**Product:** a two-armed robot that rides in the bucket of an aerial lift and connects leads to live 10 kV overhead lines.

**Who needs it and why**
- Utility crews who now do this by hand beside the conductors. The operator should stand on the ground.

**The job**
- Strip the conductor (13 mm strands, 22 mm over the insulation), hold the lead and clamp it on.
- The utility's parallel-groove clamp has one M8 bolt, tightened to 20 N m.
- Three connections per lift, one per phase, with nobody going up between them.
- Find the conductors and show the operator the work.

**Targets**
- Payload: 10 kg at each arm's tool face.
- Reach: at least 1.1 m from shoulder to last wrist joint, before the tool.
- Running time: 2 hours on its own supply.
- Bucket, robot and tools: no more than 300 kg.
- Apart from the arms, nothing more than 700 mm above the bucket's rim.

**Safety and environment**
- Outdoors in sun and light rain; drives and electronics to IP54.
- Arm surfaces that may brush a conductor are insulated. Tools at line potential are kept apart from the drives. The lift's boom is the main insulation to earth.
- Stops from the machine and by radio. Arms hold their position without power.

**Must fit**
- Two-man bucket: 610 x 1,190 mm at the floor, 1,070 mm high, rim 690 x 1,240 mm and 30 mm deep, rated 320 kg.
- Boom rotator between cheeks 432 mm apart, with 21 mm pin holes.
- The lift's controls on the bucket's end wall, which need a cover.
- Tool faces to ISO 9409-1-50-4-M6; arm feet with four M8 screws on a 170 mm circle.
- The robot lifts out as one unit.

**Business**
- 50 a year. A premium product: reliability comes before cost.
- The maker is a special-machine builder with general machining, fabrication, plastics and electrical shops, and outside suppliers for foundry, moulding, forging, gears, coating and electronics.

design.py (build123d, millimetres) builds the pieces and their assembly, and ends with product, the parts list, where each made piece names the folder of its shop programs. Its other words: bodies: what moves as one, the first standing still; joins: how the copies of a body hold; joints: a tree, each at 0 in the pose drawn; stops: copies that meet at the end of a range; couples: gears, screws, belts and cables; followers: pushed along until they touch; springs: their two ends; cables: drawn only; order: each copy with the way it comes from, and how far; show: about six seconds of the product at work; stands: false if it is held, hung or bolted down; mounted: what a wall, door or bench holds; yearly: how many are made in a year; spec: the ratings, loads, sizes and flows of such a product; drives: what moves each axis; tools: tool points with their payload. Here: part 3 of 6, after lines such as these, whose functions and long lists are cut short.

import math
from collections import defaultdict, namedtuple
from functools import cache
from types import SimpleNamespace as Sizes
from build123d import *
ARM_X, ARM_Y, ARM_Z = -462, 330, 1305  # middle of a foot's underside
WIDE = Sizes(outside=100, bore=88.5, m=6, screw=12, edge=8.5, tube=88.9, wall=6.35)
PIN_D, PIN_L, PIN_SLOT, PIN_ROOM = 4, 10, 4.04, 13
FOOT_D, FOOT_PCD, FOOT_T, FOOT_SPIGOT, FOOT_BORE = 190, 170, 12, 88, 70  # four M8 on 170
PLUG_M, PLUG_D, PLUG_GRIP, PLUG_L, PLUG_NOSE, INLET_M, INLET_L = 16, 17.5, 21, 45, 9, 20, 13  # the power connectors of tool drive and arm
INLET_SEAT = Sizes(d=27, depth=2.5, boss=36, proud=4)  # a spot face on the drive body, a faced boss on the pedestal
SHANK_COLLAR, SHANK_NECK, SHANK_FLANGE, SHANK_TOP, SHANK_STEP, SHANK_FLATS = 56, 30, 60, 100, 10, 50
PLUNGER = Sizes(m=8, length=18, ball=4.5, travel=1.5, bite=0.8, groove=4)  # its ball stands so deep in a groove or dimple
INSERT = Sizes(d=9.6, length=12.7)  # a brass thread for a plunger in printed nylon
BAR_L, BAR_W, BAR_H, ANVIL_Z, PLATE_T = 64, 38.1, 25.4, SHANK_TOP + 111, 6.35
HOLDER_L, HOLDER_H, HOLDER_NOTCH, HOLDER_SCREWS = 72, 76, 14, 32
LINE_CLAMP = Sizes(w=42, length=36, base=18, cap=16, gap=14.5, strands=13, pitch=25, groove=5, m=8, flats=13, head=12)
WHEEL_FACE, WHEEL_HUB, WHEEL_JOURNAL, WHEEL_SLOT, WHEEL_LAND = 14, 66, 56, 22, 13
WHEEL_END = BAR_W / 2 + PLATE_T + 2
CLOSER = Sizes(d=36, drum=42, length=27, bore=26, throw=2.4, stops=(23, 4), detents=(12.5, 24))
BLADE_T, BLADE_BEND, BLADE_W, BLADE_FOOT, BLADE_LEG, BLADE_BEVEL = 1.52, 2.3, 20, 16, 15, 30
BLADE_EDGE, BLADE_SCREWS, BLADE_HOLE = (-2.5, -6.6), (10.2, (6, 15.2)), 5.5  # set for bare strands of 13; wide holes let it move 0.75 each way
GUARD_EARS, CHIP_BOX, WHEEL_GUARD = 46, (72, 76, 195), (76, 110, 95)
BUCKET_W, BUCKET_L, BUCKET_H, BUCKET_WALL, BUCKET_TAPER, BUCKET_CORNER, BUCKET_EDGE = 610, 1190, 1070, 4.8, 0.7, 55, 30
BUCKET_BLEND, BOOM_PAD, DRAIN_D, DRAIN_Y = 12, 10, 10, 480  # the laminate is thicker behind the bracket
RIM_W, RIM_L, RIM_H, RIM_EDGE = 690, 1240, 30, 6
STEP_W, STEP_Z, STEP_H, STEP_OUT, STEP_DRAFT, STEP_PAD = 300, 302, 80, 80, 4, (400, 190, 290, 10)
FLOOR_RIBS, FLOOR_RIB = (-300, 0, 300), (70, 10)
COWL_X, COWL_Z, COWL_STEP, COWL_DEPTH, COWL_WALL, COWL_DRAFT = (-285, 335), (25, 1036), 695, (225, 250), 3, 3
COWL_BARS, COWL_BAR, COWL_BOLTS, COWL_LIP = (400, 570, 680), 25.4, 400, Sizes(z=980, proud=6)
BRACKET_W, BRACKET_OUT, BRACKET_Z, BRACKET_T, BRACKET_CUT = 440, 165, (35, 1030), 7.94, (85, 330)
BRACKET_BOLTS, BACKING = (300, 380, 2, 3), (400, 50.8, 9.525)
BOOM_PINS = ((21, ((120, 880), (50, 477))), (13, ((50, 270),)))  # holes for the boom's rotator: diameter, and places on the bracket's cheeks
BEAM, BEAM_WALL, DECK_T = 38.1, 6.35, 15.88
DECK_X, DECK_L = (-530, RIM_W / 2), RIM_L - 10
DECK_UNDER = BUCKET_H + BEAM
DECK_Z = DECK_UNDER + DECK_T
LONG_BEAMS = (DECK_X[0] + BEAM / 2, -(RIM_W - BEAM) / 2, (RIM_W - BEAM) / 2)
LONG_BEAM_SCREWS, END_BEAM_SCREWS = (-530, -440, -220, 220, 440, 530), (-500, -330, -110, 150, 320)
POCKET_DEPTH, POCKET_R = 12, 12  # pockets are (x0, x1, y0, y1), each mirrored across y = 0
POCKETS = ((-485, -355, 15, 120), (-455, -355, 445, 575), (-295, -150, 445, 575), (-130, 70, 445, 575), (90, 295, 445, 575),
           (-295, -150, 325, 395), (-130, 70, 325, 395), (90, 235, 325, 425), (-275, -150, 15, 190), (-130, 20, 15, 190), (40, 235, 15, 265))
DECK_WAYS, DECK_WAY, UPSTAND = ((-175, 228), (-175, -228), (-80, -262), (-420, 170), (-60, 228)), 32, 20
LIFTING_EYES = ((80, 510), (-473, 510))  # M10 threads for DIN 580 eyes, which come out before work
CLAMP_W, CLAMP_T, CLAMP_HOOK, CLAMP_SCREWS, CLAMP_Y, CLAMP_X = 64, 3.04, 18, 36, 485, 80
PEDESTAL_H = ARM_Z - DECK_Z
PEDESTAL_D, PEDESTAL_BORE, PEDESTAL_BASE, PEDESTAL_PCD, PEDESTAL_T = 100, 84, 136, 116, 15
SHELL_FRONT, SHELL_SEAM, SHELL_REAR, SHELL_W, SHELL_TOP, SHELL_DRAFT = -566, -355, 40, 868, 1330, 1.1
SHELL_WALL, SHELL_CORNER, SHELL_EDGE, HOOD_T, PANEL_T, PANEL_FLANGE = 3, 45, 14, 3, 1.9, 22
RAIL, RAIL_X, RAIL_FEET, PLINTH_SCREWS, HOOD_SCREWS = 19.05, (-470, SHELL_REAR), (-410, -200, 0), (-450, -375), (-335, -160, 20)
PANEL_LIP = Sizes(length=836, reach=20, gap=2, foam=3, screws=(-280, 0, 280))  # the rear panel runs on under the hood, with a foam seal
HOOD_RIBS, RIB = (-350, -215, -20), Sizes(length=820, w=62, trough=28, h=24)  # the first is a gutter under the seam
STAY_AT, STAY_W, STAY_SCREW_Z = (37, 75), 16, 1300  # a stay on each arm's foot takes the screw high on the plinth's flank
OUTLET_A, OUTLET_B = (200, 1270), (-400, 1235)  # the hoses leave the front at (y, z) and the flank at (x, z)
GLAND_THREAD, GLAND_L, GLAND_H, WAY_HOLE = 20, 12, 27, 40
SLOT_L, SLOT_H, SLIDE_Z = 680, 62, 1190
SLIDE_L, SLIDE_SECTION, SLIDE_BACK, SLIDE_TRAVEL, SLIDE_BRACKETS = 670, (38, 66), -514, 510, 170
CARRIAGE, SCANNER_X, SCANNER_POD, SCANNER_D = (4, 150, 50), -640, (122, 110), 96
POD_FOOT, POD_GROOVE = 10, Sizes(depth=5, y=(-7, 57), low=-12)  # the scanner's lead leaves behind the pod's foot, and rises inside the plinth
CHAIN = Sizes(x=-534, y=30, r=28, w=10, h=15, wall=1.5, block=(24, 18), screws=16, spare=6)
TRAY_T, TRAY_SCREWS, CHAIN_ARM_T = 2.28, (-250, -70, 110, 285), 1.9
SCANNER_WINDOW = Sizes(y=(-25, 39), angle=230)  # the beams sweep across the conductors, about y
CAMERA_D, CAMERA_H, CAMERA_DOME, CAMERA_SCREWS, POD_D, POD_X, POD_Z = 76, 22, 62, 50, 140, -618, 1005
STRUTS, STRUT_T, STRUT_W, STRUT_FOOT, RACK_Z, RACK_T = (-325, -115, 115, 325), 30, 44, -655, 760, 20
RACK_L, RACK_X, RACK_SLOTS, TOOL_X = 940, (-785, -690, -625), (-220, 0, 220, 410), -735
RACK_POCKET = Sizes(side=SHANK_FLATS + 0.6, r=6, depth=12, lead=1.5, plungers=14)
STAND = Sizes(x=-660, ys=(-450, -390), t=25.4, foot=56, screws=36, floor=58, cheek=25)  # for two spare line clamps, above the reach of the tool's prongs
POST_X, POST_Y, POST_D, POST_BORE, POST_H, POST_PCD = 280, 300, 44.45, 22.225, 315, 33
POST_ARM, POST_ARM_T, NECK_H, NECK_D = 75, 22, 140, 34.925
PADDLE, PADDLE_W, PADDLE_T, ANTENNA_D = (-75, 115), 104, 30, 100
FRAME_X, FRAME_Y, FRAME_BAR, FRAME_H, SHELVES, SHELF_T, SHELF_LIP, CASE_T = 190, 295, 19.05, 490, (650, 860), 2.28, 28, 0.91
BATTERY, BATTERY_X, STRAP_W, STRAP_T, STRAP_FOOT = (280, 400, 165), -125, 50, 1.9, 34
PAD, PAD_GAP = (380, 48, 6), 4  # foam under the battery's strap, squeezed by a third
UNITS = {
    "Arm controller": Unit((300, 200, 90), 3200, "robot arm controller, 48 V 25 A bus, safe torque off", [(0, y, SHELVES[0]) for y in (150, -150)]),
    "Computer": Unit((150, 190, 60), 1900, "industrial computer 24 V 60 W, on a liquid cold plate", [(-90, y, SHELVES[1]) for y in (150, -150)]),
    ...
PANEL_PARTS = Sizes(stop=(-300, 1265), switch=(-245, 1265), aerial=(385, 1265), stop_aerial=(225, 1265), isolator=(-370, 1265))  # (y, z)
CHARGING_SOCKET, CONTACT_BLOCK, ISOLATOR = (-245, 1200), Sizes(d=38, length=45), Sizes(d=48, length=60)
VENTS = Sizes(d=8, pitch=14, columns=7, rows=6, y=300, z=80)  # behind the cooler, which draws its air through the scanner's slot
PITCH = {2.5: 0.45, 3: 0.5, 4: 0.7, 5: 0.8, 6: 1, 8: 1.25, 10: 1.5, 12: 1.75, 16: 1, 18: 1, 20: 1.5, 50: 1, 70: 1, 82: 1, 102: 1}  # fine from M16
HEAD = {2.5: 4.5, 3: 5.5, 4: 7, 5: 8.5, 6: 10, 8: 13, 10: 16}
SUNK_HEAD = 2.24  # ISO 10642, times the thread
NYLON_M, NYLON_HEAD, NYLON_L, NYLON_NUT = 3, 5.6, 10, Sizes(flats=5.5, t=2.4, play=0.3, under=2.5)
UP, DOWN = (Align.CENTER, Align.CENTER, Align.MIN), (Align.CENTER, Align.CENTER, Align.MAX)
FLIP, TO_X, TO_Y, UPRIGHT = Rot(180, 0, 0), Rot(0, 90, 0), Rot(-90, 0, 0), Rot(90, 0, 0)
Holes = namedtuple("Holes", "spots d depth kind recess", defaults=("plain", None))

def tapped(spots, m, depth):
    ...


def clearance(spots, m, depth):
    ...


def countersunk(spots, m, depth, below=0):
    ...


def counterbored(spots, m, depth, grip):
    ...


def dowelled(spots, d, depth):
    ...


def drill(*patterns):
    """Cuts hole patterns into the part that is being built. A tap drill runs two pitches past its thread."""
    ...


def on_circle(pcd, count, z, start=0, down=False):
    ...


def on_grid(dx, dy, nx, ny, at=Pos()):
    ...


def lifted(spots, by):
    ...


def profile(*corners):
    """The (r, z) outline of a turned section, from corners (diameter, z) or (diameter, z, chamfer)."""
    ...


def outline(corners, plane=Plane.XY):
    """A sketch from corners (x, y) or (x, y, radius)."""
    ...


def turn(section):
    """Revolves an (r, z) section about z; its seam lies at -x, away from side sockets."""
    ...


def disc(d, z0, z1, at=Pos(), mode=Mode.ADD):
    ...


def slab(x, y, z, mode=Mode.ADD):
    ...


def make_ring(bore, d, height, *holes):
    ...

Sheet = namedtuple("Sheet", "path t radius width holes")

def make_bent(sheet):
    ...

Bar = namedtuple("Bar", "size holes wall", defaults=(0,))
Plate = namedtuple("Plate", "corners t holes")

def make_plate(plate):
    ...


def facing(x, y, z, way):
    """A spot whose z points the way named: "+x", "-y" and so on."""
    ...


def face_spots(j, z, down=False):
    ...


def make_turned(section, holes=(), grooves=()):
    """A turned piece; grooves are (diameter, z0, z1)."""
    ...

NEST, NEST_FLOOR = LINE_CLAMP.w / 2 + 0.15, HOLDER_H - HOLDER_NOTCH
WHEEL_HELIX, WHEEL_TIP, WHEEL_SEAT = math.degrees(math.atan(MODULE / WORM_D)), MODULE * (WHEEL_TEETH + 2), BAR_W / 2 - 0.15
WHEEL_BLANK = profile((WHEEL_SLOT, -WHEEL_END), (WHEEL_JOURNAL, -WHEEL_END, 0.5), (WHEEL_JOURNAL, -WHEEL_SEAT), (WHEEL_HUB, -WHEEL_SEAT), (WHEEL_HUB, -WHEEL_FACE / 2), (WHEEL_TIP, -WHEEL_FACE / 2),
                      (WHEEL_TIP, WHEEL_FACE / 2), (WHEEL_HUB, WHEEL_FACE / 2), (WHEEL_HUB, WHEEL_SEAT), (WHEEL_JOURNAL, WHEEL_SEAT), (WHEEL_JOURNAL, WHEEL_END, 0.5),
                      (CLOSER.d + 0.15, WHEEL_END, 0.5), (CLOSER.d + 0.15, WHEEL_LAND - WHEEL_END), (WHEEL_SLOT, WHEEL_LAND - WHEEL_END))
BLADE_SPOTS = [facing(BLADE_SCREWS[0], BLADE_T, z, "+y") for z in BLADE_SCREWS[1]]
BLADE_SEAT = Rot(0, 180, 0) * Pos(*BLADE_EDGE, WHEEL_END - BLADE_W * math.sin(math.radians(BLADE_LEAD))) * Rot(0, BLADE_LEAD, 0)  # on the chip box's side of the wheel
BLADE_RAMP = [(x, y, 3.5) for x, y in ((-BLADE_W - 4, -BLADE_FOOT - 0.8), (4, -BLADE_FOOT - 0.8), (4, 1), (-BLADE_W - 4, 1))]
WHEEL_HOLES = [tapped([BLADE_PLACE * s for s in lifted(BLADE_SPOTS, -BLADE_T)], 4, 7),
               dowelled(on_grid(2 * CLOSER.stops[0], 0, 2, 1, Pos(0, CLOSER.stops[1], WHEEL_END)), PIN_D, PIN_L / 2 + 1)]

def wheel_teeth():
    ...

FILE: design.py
def make_stripper_wheel():
    with BuildPart() as wheel:
        add(wheel_teeth())
        disc(CLOSER.d + 4, -WHEEL_END, WHEEL_END, mode=Mode.SUBTRACT)
        turn([(min(r, WHEEL_HUB / 2), z) for r, z in WHEEL_BLANK if r < WHEEL_TIP / 2])
        slab((-WHEEL_SLOT / 2, WHEEL_SLOT / 2), (0, WHEEL_TIP), (-WHEEL_END, WHEEL_END), Mode.SUBTRACT)
        extrude(outline(BLADE_RAMP, Plane(BLADE_SEAT)), BLADE_LEG, mode=Mode.SUBTRACT)
        drill(*WHEEL_HOLES)
    return wheel.part


DRUM_Z = WHEEL_END + 0.2
CLOSING_SLEEVE = profile((0, WHEEL_LAND - WHEEL_END + 0.5), (CLOSER.d, WHEEL_LAND - WHEEL_END + 0.5, 0.5), (CLOSER.d, DRUM_Z), (CLOSER.drum, DRUM_Z), (CLOSER.drum, DRUM_Z + CLOSER.length, 0.5), (0, DRUM_Z + CLOSER.length))
CLOSING_BORE = Holes([Pos(0, CLOSER.throw, DRUM_Z + CLOSER.length)], CLOSER.bore, 2 * WHEEL_END + CLOSER.length - WHEEL_LAND)
DETENT_SPOTS = [facing(0, -CLOSER.drum / 2, DRUM_Z + z, "-y") for z in CLOSER.detents]
CLOSING_HOLES = (dowelled([facing(-CLOSER.drum / 2, 0, DRUM_Z + 3, "-x")], PIN_D, PIN_L), Holes(DETENT_SPOTS, PLUNGER.groove, 0.6, "pointed"))


def make_closing_sleeve():
    """Two plungers hold it until a pin of the wheel meets its own; turned back, the wheel opens it again."""
    with BuildPart() as sleeve:
        add(make_turned(CLOSING_SLEEVE, (CLOSING_BORE, *CLOSING_HOLES)))
        slab((-WHEEL_SLOT / 2, WHEEL_SLOT / 2), (CLOSER.throw, CLOSER.drum), (-WHEEL_END, DRUM_Z + CLOSER.length), Mode.SUBTRACT)
    return sleeve.part


BLADE = Sheet([(BLADE_FOOT, BLADE_T / 2), (BLADE_T / 2, BLADE_T / 2), (BLADE_T / 2, BLADE_LEG)], BLADE_T, BLADE_BEND, BLADE_W, [Holes(BLADE_SPOTS, BLADE_HOLE, BLADE_T)])

BLADE_CORNER, CORNER_FACETS = BLADE_T + BLADE_BEND, 3


def blade_facets():
    """The bevel, inside the bend: for each facet a spot on the edge, whose x runs along it and y into the blade, and its span."""
    step = 90 / (CORNER_FACETS + 1)
    half = BLADE_CORNER * math.tan(math.radians(step / 2))
    spans = [(-half, BLADE_LEG), *[(-half, half)] * CORNER_FACETS, (-BLADE_FOOT, half)]
    return [(Pos(BLADE_CORNER, BLADE_CORNER) * Rot(0, 0, k * step) * Plane((-BLADE_CORNER, 0, 0), (0, 1, 0), (1, 0, 0)).location, span) for k, span in enumerate(spans)]


def make_blade():
    """The leg lifts a ribbon of insulation off the strands; the foot parts it from what is still whole, and its flat side follows the cut."""
    rise = BLADE_W * math.tan(math.radians(BLADE_BEVEL))
    with BuildPart() as blade:
        add(make_bent(BLADE))
        for facet, (start, end) in blade_facets():
            extrude(facet * outline([(0, 0), (BLADE_W, rise), (0, rise)], Plane.YZ.offset(start)), end - start, mode=Mode.SUBTRACT)
    return blade.part


GUARD_SPOTS, GUARD_Z = on_grid(2 * GUARD_EARS, 0, 2, 1, Pos(0, 0, 4)), BAR_W / 2 + PLATE_T


def make_guard(size):
    """A box along the conductor, slotted to take it in; its foot stays clear of the plate's screws."""
    w, h, length = size
    with BuildPart() as guard:
        with BuildSketch():
            RectangleRounded(w, h, 6)
        extrude(amount=length)
        with BuildSketch():
            SlotCenterToCenter(2 * GUARD_EARS, 12)
        extrude(amount=4)
        with BuildSketch():
            RectangleRounded(w - 6, h - 6, 3)
        extrude(amount=length - 3, mode=Mode.SUBTRACT)
        disc(WHEEL_SLOT, 0, length, mode=Mode.SUBTRACT)
        slab((-WHEEL_SLOT / 2, WHEEL_SLOT / 2), (0, h), (0, length), Mode.SUBTRACT)
        if h > 80:
            slab((-w, 8 - w / 2), (-h, -40), (0, 7), Mode.SUBTRACT)
            slab((-w, 8 - w / 2), (h, 48), (0, 7), Mode.SUBTRACT)
        drill(clearance(GUARD_SPOTS, 4, 4))
    return guard.part


DETENT_DEPTH = PLUNGER.length + PLUNGER.travel - PLUNGER.bite
INSERT_SPOTS = [Pos(0, 0, -GUARD_Z) * spot for spot in lifted(DETENT_SPOTS, DETENT_DEPTH)]


def make_wheel_guard():
    """A bulkhead keeps the closing sleeve in, and a boss on it takes the plungers"""
    (w, h, _), bulkhead = WHEEL_GUARD, DRUM_Z + CLOSER.length + 0.5 - GUARD_Z
    first, last = (spot.position.Z for spot in INSERT_SPOTS)
    with BuildPart() as guard:
        with BuildSketch(Plane.XY.offset(bulkhead)):
            RectangleRounded(w - 2, h - 2, 5)
            SlotCenterPoint((0, h), (0, 0), WHEEL_SLOT + 2, mode=Mode.SUBTRACT)
        extrude(amount=3)
        slab((-PLUNGER.m, PLUNGER.m), (1 - h / 2, -CLOSER.drum / 2 - 0.5), (first - 7, last + 8))
        add(make_guard(WHEEL_GUARD))
        with BuildSketch(Plane.XZ.offset(CLOSER.drum / 2 + DETENT_DEPTH)):
            SlotCenterPoint((0, (first + last) / 2), (0, last), INSERT.d + 1)
        extrude(amount=h, mode=Mode.SUBTRACT)
        drill(Holes(INSERT_SPOTS, INSERT.d, INSERT.length), Holes(INSERT_SPOTS, PLUNGER.m + 0.4, DETENT_DEPTH))
    return guard.part


# ================================================================ Bucket
BOOM_WALL = Pos(BUCKET_W / 2, 0, 0) * Rot(0, BUCKET_TAPER, 0)
BRACKET_SPOTS = [facing(0, (i - 0.5) * BRACKET_BOLTS[0], sum(BRACKET_Z) / 2 + (k - 1) * BRACKET_BOLTS[1], "+x") for i in range(BRACKET_BOLTS[2]) for k in range(BRACKET_BOLTS[3])]
COWL_MIDDLE = sum(COWL_X) / 2
COWL_BOLT_SPOTS = [facing(COWL_MIDDLE + side * COWL_BOLTS / 2, BUCKET_L / 2, z, "+y") for z in COWL_BARS for side in (1, -1)]
BUCKET_HOLES = (clearance([BOOM_WALL * s for s in BRACKET_SPOTS], 10, BOOM_PAD + 2), clearance(COWL_BOLT_SPOTS, 8, BUCKET_WALL + 2),
                Holes(on_grid(0, 2 * DRAIN_Y, 1, 2, FLIP), DRAIN_D, BUCKET_WALL + 2))


TUB_H, PAD_FACE = BUCKET_H - RIM_H, -BUCKET_L / 2 - STEP_PAD[3]


def tub_width(z):
    return BUCKET_W + 2 * z * math.tan(math.radians(BUCKET_TAPER))


def bucket_body(top=BUCKET_H):
    with BuildPart() as body:
        extrude(outline([(-BUCKET_W / 2, 0), (BUCKET_W / 2, 0), (tub_width(top) / 2, top), (-tub_width(top) / 2, top)], Plane.XZ), BUCKET_L / 2, both=True)
        fillet([e for e in body.edges() if 1 < e.center().Z < top - 1], BUCKET_CORNER)
        fillet(body.edges().group_by(Axis.Z)[0], BUCKET_EDGE)
        with BuildSketch(Plane.XZ.offset(BUCKET_L / 2)):
            with Locations((0, STEP_PAD[2])):
                RectangleRounded(*STEP_PAD[:2], 25)
        extrude(amount=STEP_PAD[3], taper=45)
        with BuildSketch(Plane.XZ.offset(-PAD_FACE)):
            with Locations((0, STEP_Z)):
                RectangleRounded(STEP_W, STEP_H, 22)
        extrude(amount=STEP_OUT, taper=STEP_DRAFT)
        for y in FLOOR_RIBS:
            with BuildSketch():
                with Locations((0, y)):
                    SlotOverall(BUCKET_W - 4 * BUCKET_EDGE, FLOOR_RIB[0])
            extrude(amount=FLOOR_RIB[1], taper=45, mode=Mode.SUBTRACT)
        faces = body.faces().filter_by(GeomType.PLANE)
        raised = faces.filter_by_position(Axis.Y, PAD_FACE - 1, PAD_FACE + 1) + faces.sort_by(Axis.Y)[:1] + faces.filter_by_position(Axis.Z, FLOOR_RIB[1] - 1, FLOOR_RIB[1] + 1)
        roots = [wire for face in faces for wire in face.inner_wires()]
        fillet([edge for shape in (*raised, *roots) for edge in shape.edges()], BUCKET_BLEND)
    return body.part


def bucket_rim():
    with BuildPart() as rim:
        with BuildSketch(Plane.XY.offset(TUB_H)):
            RectangleRounded(RIM_W, RIM_L, BUCKET_CORNER + 25)
        extrude(amount=RIM_H)
        fillet(rim.edges().group_by(Axis.Z)[0], RIM_EDGE)
        with BuildSketch(Plane.XY.offset(TUB_H)):
            RectangleRounded(tub_width(TUB_H) - BUCKET_WALL, BUCKET_L - BUCKET_WALL, BUCKET_CORNER - BUCKET_WALL / 2)
        extrude(amount=RIM_H, mode=Mode.SUBTRACT)
    return rim.part


def make_bucket():
    """One glass laminate with its rim and step."""
    with BuildPart() as bucket:
        add(bucket_body())
        offset(amount=-BUCKET_WALL, openings=bucket.faces().sort_by(Axis.Z)[-1])
        add(bucket_rim())
        with Locations(BOOM_WALL):
            slab((-BOOM_PAD, -1), (-BRACKET_W / 2, BRACKET_W / 2), (BRACKET_Z[0] + BUCKET_EDGE, BRACKET_Z[1]))
        drill(*BUCKET_HOLES)
    return bucket.part


# The cover of the lift's controls lies in its own frame: z away from the bucket's end wall, y up
COWL_PLACE = Plane((COWL_MIDDLE, BUCKET_L / 2, 0), (-1, 0, 0), (0, 1, 0)).location
COWL_HALF, COWL_GAP = (COWL_X[1] - COWL_X[0]) / 2, 1  # its trimmed edge stands clear of the wall
COWL_SIDES = [Pos(side * COWL_HALF, 0, 0) * Rot(0, side * (90 - COWL_DRAFT), 0) * Pos(-side * COWL_BAR / 2, 0, 0) for side in (1, -1)]
COWL_HOLES = [clearance([Pos(0, z, 0) * side for z in COWL_BARS for side in COWL_SIDES], 6, COWL_WALL + 1)]


@cache
def cowl_body():
    (low, high), (shallow, deep), lip = COWL_Z, COWL_DEPTH, COWL_DEPTH[1] + COWL_LIP.proud
    with BuildPart() as cowl:
        extrude(outline([(COWL_HALF, high, 40), (-COWL_HALF, high, 40), (-COWL_HALF, 290, 60), (-COWL_HALF - 25, 240, 60), (-COWL_HALF - 25, low, 40), (COWL_HALF, low, 150)]),
                lip + 1, dir=(0, 0, 1), taper=COWL_DRAFT)
        extrude(outline([(0, shallow), (COWL_STEP - 25, shallow, 30), (COWL_STEP + 15, deep, 30), (COWL_LIP.z - 7, deep, 20), (COWL_LIP.z + 7, lip, 20),
                         (high + 9, lip), (high + 9, lip + 9), (0, lip + 9)], Plane.YZ), COWL_HALF + 50, both=True, mode=Mode.SUBTRACT)
        fillet([e for e in cowl.edges() if e.bounding_box().min.Z > shallow - 1 and e.bounding_box().size.X < 2 * COWL_HALF - 50 or e.center().Z > shallow - 1 and not low + 20 < e.center().Y < high - 20], 16)
        split(bisect_by=Plane.XY.offset(COWL_GAP))
    return cowl.part


def make_control_cover():
    with BuildPart() as cover:
        add(cowl_body())
        offset(amount=-COWL_WALL, openings=cover.faces().sort_by(Axis.Z)[0])
        drill(*COWL_HOLES)
    return cover.part


COVER_BAR_HOLES = (tapped(lifted(COWL_SIDES, -COWL_WALL), 6, 16), tapped(on_grid(COWL_BOLTS, 0, 2, 1, FLIP), 8, COWL_BAR + 1))
COVER_BAR_HALF, COWL_LEAN = COWL_HALF - COWL_WALL / math.cos(math.radians(COWL_DRAFT)), COWL_BAR * math.tan(math.radians(COWL_DRAFT))


def make_cover_bar():
    with BuildPart() as bar:
        extrude(outline([(-COVER_BAR_HALF, 0), (COVER_BAR_HALF, 0), (COVER_BAR_HALF - COWL_LEAN, COWL_BAR), (COWL_LEAN - COVER_BAR_HALF, COWL_BAR)], Plane.XZ), COWL_BAR / 2, both=True)
        drill(*COVER_BAR_HOLES)
    return bar.part


BRACKET = Sheet([(BRACKET_OUT, -BRACKET_W / 2), (BRACKET_T / 2, -BRACKET_W / 2), (BRACKET_T / 2, BRACKET_W / 2), (BRACKET_OUT, BRACKET_W / 2)], BRACKET_T, 14, BRACKET_Z[1] - BRACKET_Z[0],
                [clearance([Pos(BRACKET_T, 0, -BRACKET_Z[0]) * s for s in BRACKET_SPOTS], 10, BRACKET_T),
                 *(Holes([facing(x, side * (BRACKET_W + BRACKET_T) / 2, z, way) for x, z in places for side, way in ((1, "+y"), (-1, "-y"))], d, BRACKET_T) for d, places in BOOM_PINS)])


# It spreads the clamp of a row of bolts over the laminate
BACKING_BAR = Bar(BACKING, [clearance(on_grid(BRACKET_BOLTS[0], 0, 2, 1, Pos(0, 0, BACKING[2] / 2)), 10, BACKING[2])])


def make_bucket_bracket():
    with BuildPart() as bracket:
        add(make_bent(BRACKET))
        extrude(outline([(BRACKET_OUT - BRACKET_CUT[0], 0), (BRACKET_OUT, 0), (BRACKET_OUT, BRACKET_CUT[1])], Plane.XZ), BRACKET_W, both=True, mode=Mode.SUBTRACT)
    return bracket.part


# ================================================================ Deck; its plate lies in the product's x and y
ARMS = {"A": ARM_Y, "B": -ARM_Y}
RAIL_Y, END_BEAM_Y, DECK_MIDDLE = SHELL_W / 2 - SHELL_WALL - RAIL / 2, (RIM_L - BEAM) / 2, sum(DECK_X) / 2
STRAP_Y, SLIDE_FOOT_X = BATTERY[1] / 2 + STRAP_T + STRAP_FOOT / 2 + 2, SLIDE_BACK + 57


def unit_spots(size):
    return on_grid(size[0] - 30, size[1] - 30, 2, 2 if size[1] > 100 else 1, FLIP)


def unit_feet(*names):
    return [Pos(x, y) * spot for name in names for x, y, _ in UNITS[name].spots for spot in unit_spots(UNITS[name].size)]


def both_sides(x, y, z=0):
    return [Pos(x, side * y, z) for side in (1, -1)]


DECK_TOP = Sizes(
    beams=[Pos(x, y, DECK_T) for x in LONG_BEAMS for y in LONG_BEAM_SCREWS] + [s for x in END_BEAM_SCREWS for s in both_sides(x, END_BEAM_Y, DECK_T)],
    frame=on_grid(2 * FRAME_X, 2 * FRAME_Y, 2, 2, Pos(0, 0, DECK_T)), rails=[s for x in RAIL_FEET for s in both_sides(x, RAIL_Y, DECK_T)],
    slide=[s for dy in (15, -15) for s in both_sides(SLIDE_FOOT_X, SLIDE_BRACKETS + dy, DECK_T)], strap=[s for dx in (13, -13) for s in both_sides(BATTERY_X + dx, STRAP_Y, DECK_T)])
DECK_BOTTOM = Sizes(
    pedestals=[Pos(ARM_X, y) * s for y in ARMS.values() for s in on_circle(PEDESTAL_PCD, 6, 0, 30, True)],
    posts=[at * s for at in both_sides(POST_X, POST_Y) for s in on_circle(POST_PCD, 4, 0, 45, True)], weather=on_grid(0, 36, 1, 2, Pos(POST_X, 0) * FLIP),
    units=unit_feet("Cooler", "Fuse box"), in_pockets=lifted(unit_feet("Contactor", "Fuse holder"), -POCKET_DEPTH))
DECK = Plate([(DECK_X[0], -DECK_L / 2, 8), (DECK_X[1], -DECK_L / 2, 8), (DECK_X[1], DECK_L / 2, 8), (DECK_X[0], DECK_L / 2, 8)], DECK_T, (
    countersunk(DECK_TOP.beams, 6, DECK_T), countersunk(DECK_TOP.frame, 8, DECK_T), tapped(DECK_TOP.rails + DECK_TOP.slide + DECK_TOP.strap, 5, DECK_T + 1),
    countersunk(DECK_BOTTOM.pedestals, 8, DECK_T), clearance(DECK_BOTTOM.posts + DECK_BOTTOM.weather + DECK_BOTTOM.units, 5, DECK_T),
    clearance(DECK_BOTTOM.in_pockets, 5, DECK_T - POCKET_DEPTH), tapped([s for at in LIFTING_EYES for s in both_sides(*at, DECK_T)], 10, DECK_T + 1),
    Holes([Pos(*at) * FLIP for at in DECK_WAYS], DECK_WAY, DECK_T), Holes([Pos(POST_X, y) * FLIP for y in (POST_Y, 0, -POST_Y)], 18, DECK_T)))


def deck_pockets():
    return [[(x0, side * y0, POCKET_R), (x1, side * y0, POCKET_R), (x1, side * y1, POCKET_R), (x0, side * y1, POCKET_R)] for x0, x1, y0, y1 in POCKETS for side in (1, -1)]


def make_deck_plate():
    with BuildPart() as deck:
        add(make_plate(DECK))
        extrude([outline(pocket).face() for pocket in deck_pockets()], POCKET_DEPTH, dir=(0, 0, 1), mode=Mode.SUBTRACT)
    return deck.part


def beam(length, top, side, walls=((-1, "-y"),)):
    """Box section with M6 threads in its top wall and, at (x, z), in its side walls."""
    spots = [Pos(x, 0, BEAM / 2) for x in top] + [facing(x, y * BEAM / 2, z, way) for x, z in side for y, way in walls]
    return Bar((length, BEAM, BEAM), [tapped(spots, 6, BEAM_WALL + 1)], BEAM_WALL)


POD_SCREWS, STRUT_SCREWS = 48, (-8, 8)
FRONT_BEAM = beam(RIM_L - 2 * BEAM, LONG_BEAM_SCREWS, [(y, z) for y in STRUTS for z in STRUT_SCREWS] + [(side * POD_SCREWS / 2, 0) for side in (1, -1)])
RIM_BEAM = beam(RIM_L - 2 * BEAM, LONG_BEAM_SCREWS, [(y + dy * CLAMP_SCREWS / 2, 0) for y in (CLAMP_Y, -CLAMP_Y) for dy in (1, -1)])
END_BEAM = beam(DECK_X[1] - DECK_X[0], [x - DECK_MIDDLE for x in END_BEAM_SCREWS], [(CLAMP_X - DECK_MIDDLE + dx * CLAMP_SCREWS / 2, 0) for dx in (1, -1)], ((-1, "-y"), (1, "+y")))
CLAMP_DROP = BEAM / 2 + RIM_H + CLAMP_T / 2
RIM_CLAMP = Sheet([(CLAMP_T / 2, BEAM / 2 - 3), (CLAMP_T / 2, -CLAMP_DROP), (-CLAMP_HOOK, -CLAMP_DROP)], CLAMP_T, 4, CLAMP_W,
                  [Holes([facing(CLAMP_T, 0, (CLAMP_W + side * CLAMP_SCREWS) / 2, "+x") for side in (1, -1)], 8, CLAMP_T)])  # wide holes: it is set hard up under the rim

PEDESTAL = profile((PEDESTAL_BORE, 0), (PEDESTAL_BASE, 0), (PEDESTAL_BASE, PEDESTAL_T), (PEDESTAL_D + 6, PEDESTAL_T + 3), (PEDESTAL_D, PEDESTAL_T + 9), (PEDESTAL_D, PEDESTAL_H - PEDESTAL_T - 24),
                   (PEDESTAL_D + 22, PEDESTAL_H - PEDESTAL_T - 7), (FOOT_D, PEDESTAL_H - PEDESTAL_T), (FOOT_D, PEDESTAL_H), (FOOT_SPIGOT, PEDESTAL_H, 0.5), (FOOT_SPIGOT, PEDESTAL_H - 4), (PEDESTAL_BORE, PEDESTAL_H - 4))
PEDESTAL_INLET = facing(PEDESTAL_D / 2 + INLET_SEAT.proud, 0, 60, "+x")
PEDESTAL_HOLES = (tapped(on_circle(FOOT_PCD, 4, PEDESTAL_H, 45), 8, PEDESTAL_T + 3.5), tapped(on_circle(PEDESTAL_PCD, 6, 0, 30, True), 8, PEDESTAL_T + 3.5), tapped([PEDESTAL_INLET], INLET_M, 15))


def with_inlet_boss(column):
    with BuildPart() as cast:
        add(column)
        disc(INLET_SEAT.boss, -INLET_SEAT.proud - 6, 0, PEDESTAL_INLET)
        fillet(cast.edges(Select.NEW), 2.5)
    return cast.part


def make_pedestal():
    with BuildPart() as pedestal:
        add(with_inlet_boss(make_turned(PEDESTAL)))
        drill(*PEDESTAL_HOLES)
    return pedestal.part


SHELL_H, SHELL_SCREW_Z = SHELL_TOP - DECK_Z, DECK_Z + RAIL / 2
RAIL_MIDDLE = sum(RAIL_X) / 2
HOOD_RAIL = Bar((RAIL_X[1] - RAIL_X[0], RAIL, RAIL), (
    clearance([Pos(x - RAIL_MIDDLE, 0, RAIL / 2) for x in RAIL_FEET], 5, RAIL), tapped([facing(x - RAIL_MIDDLE, RAIL / 2, 0, "+y") for x in PLINTH_SCREWS + HOOD_SCREWS], 4, RAIL + 1),
    tapped([facing(RAIL_X[1] - RAIL_MIDDLE, 0, 0, "+x")], 4, 10)))


PLINTH_Z, PLINTH_FLANK = DECK_Z + 0.2, SHELL_W / 2 + 0.4
HOSE_OUTLETS = {"A": Pos(SHELL_FRONT, OUTLET_A[0], PLINTH_Z) * Rot(0, SHELL_DRAFT, 0) * facing(0, 0, OUTLET_A[1] - PLINTH_Z, "-x"),
                "B": Pos(OUTLET_B[0], -PLINTH_FLANK, PLINTH_Z) * Rot(-SHELL_DRAFT, 0, 0) * facing(0, 0, OUTLET_B[1] - PLINTH_Z, "-y")}


def on_flanks(half_width, xs):
    return [facing(x, side * half_width, SHELL_SCREW_Z, way) for x in xs for side, way in ((1, "+y"), (-1, "-y"))]


STAY_SCREWS = [Pos(ARM_X + STAY_AT[0], side * PLINTH_FLANK, PLINTH_Z) * Rot(side * SHELL_DRAFT, 0, 0) * facing(0, 0, STAY_SCREW_Z - PLINTH_Z, way) for side, way in ((1, "+y"), (-1, "-y"))]
PLINTH_HOLES = (clearance(on_flanks(PLINTH_FLANK - 0.13, PLINTH_SCREWS) + STAY_SCREWS, 4, SHELL_WALL + 1), Holes(list(HOSE_OUTLETS.values()), GLAND_THREAD + 0.5, SHELL_WALL + 1))
ARM_HOLE = WIDE.outside + 3


def plinth_body(inset, below=0):
    """In the product's frame; it runs on past the seam with the hood."""
    inset_there = inset - below * math.tan(math.radians(SHELL_DRAFT))
    front, flank, corner = SHELL_FRONT + inset_there, PLINTH_FLANK - inset_there, SHELL_CORNER - inset_there
    with BuildPart() as body:
        plan = outline([(x, side * flank, corner) for x, side in ((front, 1), (front, -1), (SHELL_SEAM + 60, -1), (SHELL_SEAM + 60, 1))], Plane.XY.offset(PLINTH_Z - below))
        extrude(plan, SHELL_TOP - inset - PLINTH_Z + below, taper=SHELL_DRAFT)
        fillet(body.edges().group_by(Axis.Z)[-1], SHELL_EDGE - inset)
    return body.part


def make_plinth():
    with BuildPart() as shell:
        add(plinth_body(0))
        add(plinth_body(SHELL_WALL), mode=Mode.SUBTRACT)
        split(bisect_by=Plane.YZ.offset(SHELL_SEAM), keep=Keep.BOTTOM)
        with BuildSketch(Plane.YZ.offset(SHELL_FRONT)):
            with Locations((0, SLIDE_Z)):
                RectangleRounded(SLOT_L, SLOT_H, 6)
        extrude(amount=2 * SHELL_WALL, mode=Mode.SUBTRACT)
        drill(Holes(both_sides(ARM_X, ARM_Y, SHELL_TOP), ARM_HOLE, SHELL_WALL + 1), *PLINTH_HOLES)
    return shell.part


def channel(width, height, t):
    """The path of a U that stands on its open side: outer sizes."""
    return [((t - width) / 2, 0), ((t - width) / 2, height - t / 2), ((width - t) / 2, height - t / 2), ((width - t) / 2, 0)]


def on_legs(width, y, heights):
    return [facing(side * width / 2, y, z, way) for z in heights for side, way in ((1, "+x"), (-1, "-x"))]


ALONG_X = Plane((0, 0, 0), (0, 1, 0), (1, 0, 0)).location  # a path's x lies along y, its y points up
HOOD_START, LIP_NUT = SHELL_SEAM + 1, PANEL_LIP.reach - 8
HOOD = Sheet(channel(SHELL_W, SHELL_H, HOOD_T), HOOD_T, SHELL_EDGE - HOOD_T, SHELL_REAR - HOOD_START, [
    clearance(on_legs(SHELL_W, RAIL / 2, [x - HOOD_START for x in HOOD_SCREWS]), 4, HOOD_T),
    Holes([facing(y, SHELL_H, SHELL_REAR - LIP_NUT - HOOD_START, "+y") for y in PANEL_LIP.screws], 5.5, HOOD_T)])  # wide holes: it grows in the sun
RIB_HALF = [((RIB.trough - HOOD_T) / 2, HOOD_T / 2 - RIB.h), ((RIB.trough - HOOD_T) / 2, -HOOD_T / 2), (RIB.w / 2, -HOOD_T / 2)]
HOOD_RIB = Sheet([(-x, y) for x, y in RIB_HALF[::-1]] + RIB_HALF, HOOD_T, HOOD_T, RIB.length, [])
STAY_PLACES = [Pos(ARM_X + STAY_AT[0], side * ARM_Y, ARM_Z + FOOT_T) * Rot(0, 0, 90 - 90 * side) * Pos(-STAY_W / 2, 0, 0) * ALONG_X for side in (1, -1)]
STAY_LEG = [(PLINTH_FLANK - ARM_Y - SHELL_WALL - CLAMP_T / 2 - (ARM_Z + FOOT_T + z - PLINTH_Z) * math.tan(math.radians(SHELL_DRAFT)), z) for z in (CLAMP_T / 2, -25)]
PLINTH_STAY = Sheet([(STAY_AT[1] - STAY_W / 2, CLAMP_T / 2), *STAY_LEG], CLAMP_T, 4, STAY_W, [
    clearance([facing(STAY_AT[1], CLAMP_T, STAY_W / 2, "+y")], 4, CLAMP_T), tapped(lifted([STAY_PLACES[0].inverse() * STAY_SCREWS[0]], -SHELL_WALL), 4, CLAMP_T + 1)])
PANEL_PLACE = Pos(SHELL_REAR + PANEL_FLANGE, 0, DECK_Z) * Rot(0, 0, 90)
REAR_PANEL = Sheet(channel(SHELL_W, PANEL_FLANGE, PANEL_T), PANEL_T, 3, SHELL_H, [
    clearance([facing(side * RAIL_Y, PANEL_FLANGE - PANEL_T, RAIL / 2, "-y") for side in (1, -1)], 4, PANEL_T),
    Holes([facing(y, PANEL_FLANGE - PANEL_T, z - DECK_Z, "-y") for y, z in vars(PANEL_PARTS).values()], 22.3, PANEL_T),  # 22 mm panel holes
    Holes(on_grid(VENTS.pitch, VENTS.pitch, VENTS.columns, VENTS.rows, facing(VENTS.y, PANEL_FLANGE - PANEL_T, VENTS.z, "-y")), VENTS.d, PANEL_T),
    Holes([facing(CHARGING_SOCKET[0], PANEL_FLANGE - PANEL_T, CHARGING_SOCKET[1] - DECK_Z, "-y")], INLET_M + 0.3, PANEL_T)])
LIP_TOP = SHELL_H - HOOD_T - PANEL_LIP.gap
LIP_ROOT, LIP_RELIEF = LIP_TOP - PANEL_T - REAR_PANEL.radius, 2
LIP_HOLES = Holes([facing(y, PANEL_FLANGE + LIP_NUT, LIP_TOP - PANEL_T, "-z") for y in PANEL_LIP.screws], 5.4, PANEL_T)  # for M4 clinch nuts


def make_rear_panel():
    web, top, half = PANEL_FLANGE - PANEL_T / 2, LIP_TOP - PANEL_T / 2, PANEL_LIP.length / 2
    lip = Sheet([(web, LIP_ROOT - LIP_RELIEF), (web, top), (PANEL_FLANGE + PANEL_LIP.reach, top)], PANEL_T, REAR_PANEL.radius, PANEL_LIP.length, [])
    with BuildPart() as panel:
        add(make_bent(REAR_PANEL))
        slab((-half - LIP_RELIEF, half + LIP_RELIEF), (0, PANEL_FLANGE), (LIP_ROOT - LIP_RELIEF, SHELL_H), Mode.SUBTRACT)
        add(Pos(-half, 0, 0) * ALONG_X * make_bent(lip))
        drill(LIP_HOLES)
    return panel.part


def make_hood_seal():
    """About the middle of the lip's top."""
    with BuildPart() as seal:
        Box(PANEL_LIP.length, 2 * (PANEL_LIP.reach - LIP_NUT), PANEL_LIP.foam, align=UP)
        drill(Holes([Pos(y, 0, PANEL_LIP.foam) for y in PANEL_LIP.screws], 4, PANEL_LIP.foam))
    return seal.part


STRAP_SIDE, STRAP_END, STRAP_TOP = (BATTERY[1] + STRAP_T) / 2 + 0.6, STRAP_Y + STRAP_FOOT / 2, BATTERY[2] + PAD_GAP + STRAP_T / 2
BATTERY_STRAP = Sheet([(-STRAP_END, STRAP_T / 2), (-STRAP_SIDE, STRAP_T / 2), (-STRAP_SIDE, STRAP_TOP), (STRAP_SIDE, STRAP_TOP), (STRAP_SIDE, STRAP_T / 2), (STRAP_END, STRAP_T / 2)],
                      STRAP_T, 2, STRAP_W, [clearance([facing(side * STRAP_Y, STRAP_T, STRAP_W / 2 + dx, "+y") for side in (1, -1) for dx in (13, -13)], 5, STRAP_T)])
SLIDE_BRACKET = Sheet([(CLAMP_T / 2, SLIDE_Z - DECK_Z + 15), (CLAMP_T / 2, CLAMP_T / 2), (SLIDE_FOOT_X - SLIDE_BACK + 11, CLAMP_T / 2)], CLAMP_T, 4, 54, [
    clearance([facing(CLAMP_T, SLIDE_Z - DECK_Z, 27 + dy, "+x") for dy in (15, -15)], 5, CLAMP_T),
    clearance([facing(SLIDE_FOOT_X - SLIDE_BACK, CLAMP_T, 27 + dy, "+y") for dy in (15, -15)], 5, CLAMP_T)])

# The equipment frame hangs from the plate
FRAME_LOW, LIP_SCREW = DECK_UNDER - FRAME_H, 17
FRAME_POST = Bar((FRAME_H, FRAME_BAR, FRAME_BAR), (tapped([facing(FRAME_H / 2, 0, 0, "+x")], 8, 18),
                 tapped([facing(z - LIP_SCREW - FRAME_LOW - FRAME_H / 2, FRAME_BAR / 2, 0, "+y") for z in SHELVES], 5, FRAME_BAR + 1)))
SHELF_W, SHELF_L = 2 * FRAME_Y - FRAME_BAR, 2 * FRAME_X + FRAME_BAR
SHELF_WAYS = ((-165, 0), (0, 0))


def shelf(level):
    feet = [Pos(*at[:2]) * s for unit in UNITS.values() for at in unit.spots if at[2] == level for s in unit_spots(unit.size)]
    return Sheet(channel(SHELF_W, SHELF_LIP, SHELF_T), SHELF_T, 3, SHELF_L, [
        clearance(on_legs(SHELF_W, SHELF_LIP - LIP_SCREW, (FRAME_BAR / 2, SHELF_L - FRAME_BAR / 2)), 5, SHELF_T),
        clearance([facing(s.position.Y, SHELF_LIP, s.position.X + SHELF_L / 2, "+y") for s in feet], 5, SHELF_T),
        Holes([facing(y, SHELF_LIP, x + SHELF_L / 2, "+y") for x, y in SHELF_WAYS], WAY_HOLE, SHELF_T)])


CASE_W, CASE_D, CASE_INLET = 2 * FRAME_Y + FRAME_BAR + 2 * CASE_T, SHELF_L / 2 + 2.5, DECK_UNDER - 70
CASE_PANEL = Sheet(channel(CASE_W, CASE_D, CASE_T), CASE_T, 1.5, FRAME_H - 1, [
    clearance(on_legs(CASE_W, FRAME_X - 0.5, [z - LIP_SCREW - FRAME_LOW for z in SHELVES]), 5, CASE_T), Holes([facing(0, CASE_D, CASE_INLET - FRAME_LOW, "+y")], WAY_HOLE, CASE_T)])


# ================================================================ Rack and sensors
STRUT_TOP, STRUT_LUG, STRUT_LOW = DECK_UNDER - 2, DECK_X[0] - 32, RACK_Z + RACK_T
RACK_STRUT = Plate([(DECK_X[0], STRUT_TOP, 1), (STRUT_LUG, STRUT_TOP, 3), (STRUT_LUG, 1055, 30), (STRUT_FOOT - STRUT_W / 2, STRUT_LOW + 30, 30), (STRUT_FOOT - STRUT_W / 2, STRUT_LOW, 1),
                    (STRUT_FOOT + STRUT_W / 2, STRUT_LOW, 1), (STRUT_FOOT + STRUT_W / 2, STRUT_LOW + 22, 30), (DECK_X[0], 1022, 30)], STRUT_T, (
    clearance([facing(STRUT_LUG, BUCKET_H + BEAM / 2 + z, STRUT_T / 2, "-x") for z in STRUT_SCREWS], 6, 33), tapped([facing(STRUT_FOOT, STRUT_LOW, STRUT_T / 2, "-y")], 8, 22)))


def fork(y):
    (tip, root, _), gap = RACK_X, SHANK_NECK / 2 + 0.5
    return [(root, y - 48, 12), (tip, y - 40, 6), (tip, y - gap - 8, 4), (tip + 18, y - gap, 10), (TOOL_X + gap, y - gap, gap - 0.5),
            (TOOL_X + gap, y + gap, gap - 0.5), (tip + 18, y + gap, 10), (tip, y + gap + 8, 4), (tip, y + 40, 6), (root, y + 48, 12)]

# A spare line clamp stands on its cap, bolt head up. The connecting tool comes down over it, and its two plungers draw it past the stand's one
STAND_PLACES, STAND_TOP = [Pos(STAND.x, y + STAND.t / 2, RACK_Z + RACK_T) * UPRIGHT for y in STAND.ys], STAND.floor + STAND.cheek
STAND_DETENT = facing(-LINE_CLAMP.w / 2, STAND.floor + LINE_CLAMP.cap + math.sqrt(PLUNGER.bite * (PLUNGER.ball - PLUNGER.bite)), STAND.t / 2, "-x")
STAND_SIDE = [(STAND.foot / 2, 0, 1), (STAND.foot / 2, STAND.floor - 24, 10), (HOLDER_L / 2, STAND.floor - 4, 10), (HOLDER_L / 2, STAND_TOP, 3), (NEST, STAND_TOP, 2), (NEST, STAND.floor, 6)]
CLAMP_STAND = Plate([*STAND_SIDE, *[(-x, *rest) for x, *rest in STAND_SIDE[::-1]]], STAND.t, (
    tapped(on_grid(STAND.screws, 0, 2, 1, facing(0, 0, STAND.t / 2, "-y")), 5, 12), Holes([facing(0, STAND.floor, STAND.t / 2, "+y")], LINE_CLAMP.m + 2.5, 4, "pointed"),
    tapped(lifted([STAND_DETENT], (HOLDER_L - LINE_CLAMP.w) / 2), PLUNGER.m, HOLDER_L / 2 - NEST + 2)))
TOOL_RACK = Plate([(RACK_X[2], -RACK_L / 2, 10), (RACK_X[1], -RACK_L / 2, 10), *[c for y in RACK_SLOTS for c in fork(y)][:-1], (RACK_X[1], RACK_L / 2, 30), (RACK_X[2], RACK_L / 2, 10)], RACK_T, (
    clearance([Pos(STRUT_FOOT, y, RACK_T) for y in STRUTS], 8, RACK_T), clearance([s for y in STAND.ys for s in on_grid(STAND.screws, 0, 2, 1, Pos(STAND.x, y) * FLIP)], 5, RACK_T)))


RACK_FLOOR, PLUNGER_THREAD = RACK_T - RACK_POCKET.depth, PLUNGER.length + 4


def rack_detents(y):
    """Where two plungers enter the groove of a racked tool's collar; it takes about 90 N to lift the tool past them."""
    return on_grid(0, RACK_POCKET.plungers, 1, 2, facing(TOOL_X + SHANK_FLATS / 2, y, RACK_FLOOR + SHANK_STEP / 2, "+x"))


PLUNGER_MOUTHS = lifted([spot for y in RACK_SLOTS for spot in rack_detents(y)], PLUNGER_THREAD - 1)
PLUNGER_WAY = RACK_X[2] - PLUNGER_MOUTHS[0].position.X
PLUNGER_HOLES = (Holes(lifted(PLUNGER_MOUTHS, PLUNGER_WAY), PLUNGER.m + 1, PLUNGER_WAY, "pointed"), tapped(PLUNGER_MOUTHS, PLUNGER.m, PLUNGER_THREAD))


def make_tool_rack():
    with BuildPart() as pocket:
        with BuildSketch(Plane.XY.offset(RACK_T - RACK_POCKET.lead)) as mouth:
            RectangleRounded(RACK_POCKET.side, RACK_POCKET.side, RACK_POCKET.r)
        extrude(mouth.sketch, RACK_POCKET.lead - RACK_POCKET.depth)
        extrude(mouth.sketch, RACK_POCKET.lead + 1, taper=-45)
    with BuildPart() as rack:
        add(make_plate(TOOL_RACK))
        with Locations([(TOOL_X, y) for y in RACK_SLOTS]):
            add(pocket.part, mode=Mode.SUBTRACT)
        drill(*PLUNGER_HOLES)
    return rack.part


def camera_spots(z=0):
    return on_circle(CAMERA_SCREWS, 2, z, down=True)


POD_PLACE, POD_L = Plane((DECK_X[0], 0, POD_Z), (0, -1, 0), (-1, 0, 0)).location, DECK_X[0] - POD_X
POD_SPOTS = on_grid(POD_SCREWS, 0, 2, 1, Pos(0, BUCKET_H + BEAM / 2 - POD_Z, 8))


def make_camera_pod():
    seat = POD_L - CAMERA_H
    with BuildPart() as pod:
        extrude(outline([(-38, 0), (38, 0), (38, STRUT_TOP - POD_Z, 8), (-38, STRUT_TOP - POD_Z, 8)]), 8, dir=(0, 0, 1))
        turn([(0, 0), (45, 0), (45, seat - 24, 8), (POD_D / 2, seat - 10, 8), (POD_D / 2, POD_L - 8, 10), (CAMERA_D / 2 + 6, POD_L), (0, POD_L)])
        disc(CAMERA_D + 0.6, seat, POD_L, mode=Mode.SUBTRACT)
        room = [(0, 0), (41, 0), (41, seat - 21), (POD_D / 2 - 4, seat - 7, 4), (POD_D / 2 - 4, POD_L - 11, 6), (42, POD_L - 4), (42, seat - 6), (0, seat - 6)]
        revolve(outline(room, Plane.XZ), Axis.Z, mode=Mode.SUBTRACT)
        drill(clearance(camera_spots(seat - 6), 4, 7), clearance(POD_SPOTS, 6, 8), Holes([Pos(0, 0, seat)], 18, 7))
    return pod.part


CARRIAGE_X = SLIDE_BACK - SLIDE_SECTION[0] - CARRIAGE[0]
SCANNER_FEET = [facing(CARRIAGE_X - SCANNER_X - POD_FOOT, side * (CARRIAGE[1] / 2 - 9), 0, "-x") for side in (1, -1)]


def make_scanner_pod():
    (d, length), foot = SCANNER_POD, CARRIAGE_X - SCANNER_X
    with BuildPart() as pod:
        disc(d, -length / 2, length / 2, TO_Y)
        fillet(pod.edges().filter_by(GeomType.CIRCLE), 9)
        slab((0, foot - 4), (-35, 35), (-20, 20))
        slab((foot - POD_FOOT, foot), (-CARRIAGE[1] / 2, CARRIAGE[1] / 2), (-22, 22))
        slab((foot - POD_GROOVE.depth, foot), POD_GROOVE.y, (POD_GROOVE.low, d), Mode.SUBTRACT)
        disc(SCANNER_D + 6, 0, length / 2, TO_Y, Mode.SUBTRACT)
        disc(d - 7, 6 - length / 2, length / 2 - 6, TO_Y, Mode.SUBTRACT)
        (near, far), edge = SCANNER_WINDOW.y, Vector(-d, 0).rotate(Axis.Z, -SCANNER_WINDOW.angle / 2)
        extrude(outline([(0, 0), (edge.X, edge.Y), (-d, d), (-d, -d), (edge.X, -edge.Y)], Plane.XZ.offset(-near)), far - near, dir=(0, 1, 0), mode=Mode.SUBTRACT)
        drill(clearance([TO_Y * s for s in camera_spots(-length / 2)], 4, 7), clearance(SCANNER_FEET, 5, POD_FOOT), Holes([facing(foot, 0, 0, "+x")], 14, foot - 40))
    return pod.part


TRAY_Z, CHAIN_LOOP = SLIDE_Z + SLIDE_SECTION[1] / 2, -(SLIDE_TRAVEL + CHAIN.block[1]) / 2 - CHAIN.spare
CHAIN_FIXED, CHAIN_MOVING = Pos(CHAIN.x + 2 * CHAIN.r, CHAIN.y, TRAY_Z + TRAY_T), Pos(CHAIN.x, CHAIN.y - SLIDE_TRAVEL / 2, TRAY_Z + TRAY_T + 0.5)
TRAY_X, TRAY_Y = (CHAIN.x - 11, SLIDE_BACK, CHAIN_FIXED.position.X + 14), (CHAIN.y + CHAIN_LOOP - CHAIN.r - 7, CHAIN.y + 15, CHAIN.y + SLIDE_TRAVEL / 2 + 12)


def chain_spots(at):
    return on_grid(CHAIN.screws, 0, 2, 1, at)


CHAIN_TRAY = Plate([(TRAY_X[i], TRAY_Y[k], 5) for i, k in ((0, 0), (2, 0), (2, 1), (1, 1), (1, 2), (0, 2))], TRAY_T, (
    clearance(chain_spots(Pos(0, 0, -TRAY_Z - TRAY_T) * CHAIN_FIXED * FLIP), 3, TRAY_T), countersunk([Pos(SLIDE_BACK - 9, y, TRAY_T) for y in TRAY_SCREWS], 3, TRAY_T)))
CHAIN_ARM_W, CHAIN_ARM_TOP = 28, CHAIN_MOVING.position.Z + CHAIN.h + CHAIN_ARM_T - SLIDE_Z
CHAIN_ARM_PLACE = Pos(0, CHAIN.y + CHAIN_ARM_W / 2, 0) * UPRIGHT  # on the carriage's face
CHAIN_ARM = Sheet([(-CHAIN_ARM_T / 2, 1), (-CHAIN_ARM_T / 2, CHAIN_ARM_TOP - CHAIN_ARM_T / 2), (CHAIN.x - CARRIAGE_X + 14, CHAIN_ARM_TOP - CHAIN_ARM_T / 2)], CHAIN_ARM_T, 2, CHAIN_ARM_W, [
    clearance(chain_spots(facing(-CHAIN_ARM_T, 6.5, CHAIN_ARM_W / 2, "-x")), 3, CHAIN_ARM_T), clearance(chain_spots(facing(CHAIN.x - CARRIAGE_X, CHAIN_ARM_TOP, CHAIN_ARM_W / 2, "+y")), 3, CHAIN_ARM_T)])

NECK_PCD, NECK_BORE, ARM_GRIP = 25.4, 15.875, 8
POST_HOLES = tapped(on_circle(POST_PCD, 4, POST_H, 45) + on_circle(POST_PCD, 4, 0, 45, True), 5, 12)
NECK_HOLES = tapped(on_circle(NECK_PCD, 4, NECK_H, 45) + on_circle(NECK_PCD, 4, 0, 45, True), 4, 10)


def make_sensor_post():
    return make_ring(POST_BORE, POST_D, POST_H, POST_HOLES)


def make_sensor_neck():
    return make_ring(NECK_BORE, NECK_D, NECK_H, NECK_HOLES)


def make_post_arm():
    with BuildPart() as arm:
        with BuildSketch():
            SlotCenterPoint((0, POST_ARM / 2), (0, 0), 62)
        extrude(amount=POST_ARM_T)
        fillet(arm.edges().filter_by(Axis.Z, reverse=True), 6)
        with BuildSketch(Plane.XY.offset(POST_ARM_T / 2 - 6)):
            SlotCenterPoint((0, POST_ARM / 2), (0, 0), 12)
        extrude(amount=12, mode=Mode.SUBTRACT)  # the cable's way
        drill(Holes([FLIP], 20, POST_ARM_T - 5), Holes([Pos(0, POST_ARM, POST_ARM_T)], 13, POST_ARM_T - 5),
              counterbored(on_circle(POST_PCD, 4, POST_ARM_T, 45), 5, POST_ARM_T, ARM_GRIP), counterbored([Pos(0, POST_ARM) * s for s in on_circle(NECK_PCD, 4, 0, 45, True)], 4, POST_ARM_T, ARM_GRIP))
    return arm.part


PADDLE_TOP = 5


def make_sensor_paddle():
    with BuildPart() as paddle:
        with BuildSketch():
            SlotCenterPoint((0, sum(PADDLE) / 2), (0, PADDLE[0]), PADDLE_W)
        extrude(amount=PADDLE_T)
        fillet(paddle.edges().group_by(Axis.Z)[-1], 7)
        chamfer(paddle.edges().group_by(Axis.Z)[0], 1.5)
        with BuildSketch():
            SlotCenterPoint((0, sum(PADDLE) / 2), (0, PADDLE[0]), PADDLE_W - 8)
            Circle(NECK_D / 2 + 3, mode=Mode.SUBTRACT)
        extrude(amount=PADDLE_T - PADDLE_TOP, mode=Mode.SUBTRACT)
        drill(counterbored(on_circle(NECK_PCD, 4, PADDLE_T, 45), 4, PADDLE_T, ARM_GRIP), Holes([FLIP], 13, PADDLE_T - PADDLE_TOP),
              Holes([facing(0, NECK_D / 2 + 3, 15, "+y")], 9, NECK_D + 7), Holes([Pos(0, y, PADDLE_T) for y in PADDLE], 18, PADDLE_TOP),
              clearance([Pos(0, y) * s for y in PADDLE for s in camera_spots(PADDLE_T - PADDLE_TOP)], 4, PADDLE_TOP))
    return paddle.part


# ================================================================ Bought parts, to their outer sizes
def cut_threads(*patterns):
    for holes in patterns:
        with Locations(*holes.spots):
            Cylinder(holes.d / 2, holes.depth, align=DOWN, mode=Mode.SUBTRACT)


def threads(*patterns, male=False):
    return [{"male": male, "d": h.d, "pitch": PITCH.get(h.d, 1.5), "from": list(s.position), "to": list((s * Pos(0, 0, -h.depth)).position)} for h in patterns for s in h.spots]


def make_screw(standard, m, length):
    head, high, key = {"ISO4762": (HEAD[m], m, 0.8 * m), "ISO7380": (1.9 * m if m < 6 else 1.75 * m, 0.55 * m, 0.62 * m), "ISO10642": (SUNK_HEAD * m, 0, 0.62 * m), "nylon": (NYLON_HEAD, 2.4, 0.62 * m)}[standard]
    top = {"ISO4762": [(head, 0), (head, high, 0.1 * m)], "ISO10642": [(head, 0)]}.get(standard, [(head, 0), (head, 0.25 * high), (0.8 * head, 0.75 * high), (0.5 * head, high)])
    with BuildPart() as screw:
        turn(profile((0, -length), (m, -length, 0.1 * m), (m, 0 if high else (m - head) / 2), *top, (0, high)))
        with BuildSketch(Plane.XY.offset(high)):
            RegularPolygon(key / 2, 6, major_radius=False)
        extrude(amount=-0.4 * m, mode=Mode.SUBTRACT)
    return screw.part


def make_hexagon(flats, height, bore, depth, stud=0):
    with BuildPart() as hexagon:
        with BuildSketch():
            RegularPolygon(flats / 2, 6, major_radius=False)
        extrude(amount=height)
        disc(bore, height - depth, height, mode=Mode.SUBTRACT)
        if stud:
            disc(bore, -stud, 0)
    return hexagon.part


def make_lock_nut():
    with BuildPart() as nut:
        add(make_hexagon(16, 8.4, 10, 8.4))
        disc(15, 8, 11.4)
        disc(10, 0, 11.4, mode=Mode.SUBTRACT)
    return nut.part


def make_clinch_nut():
    return make_turned(profile((4, -0.9), (LIP_HOLES.d, -0.9), (LIP_HOLES.d, 0), (7.9, 0), (7.9, 2), (4, 2)))


def make_pin(d, length):
    return make_turned(profile((0, 0), (d, 0, 0.1 * d), (d, length, 0.1 * d), (0, length)))


def make_reducer_housing(j):
    """The reducer's three parts stand about its seat."""
    g = j.gear
    return make_turned(profile((g.shaft + 0.9, -g.depth), (g.body, -g.depth, 0.8), (g.body, 0), (g.d, 0), (g.d, g.flange), (g.body, g.flange), (g.body, g.proud - 1, 0.8),
                               (g.face + 0.9, g.proud - 1), (g.face + 0.9, 2), (g.shaft + 0.9, 2)), [Holes(on_circle(g.pcd, 12, g.flange, 15), g.m + 0.5, g.flange)])


def output_threads(j):
    return tapped(face_spots(j, j.gear.proud), j.gear.face_m, 1.5 * j.gear.face_m)
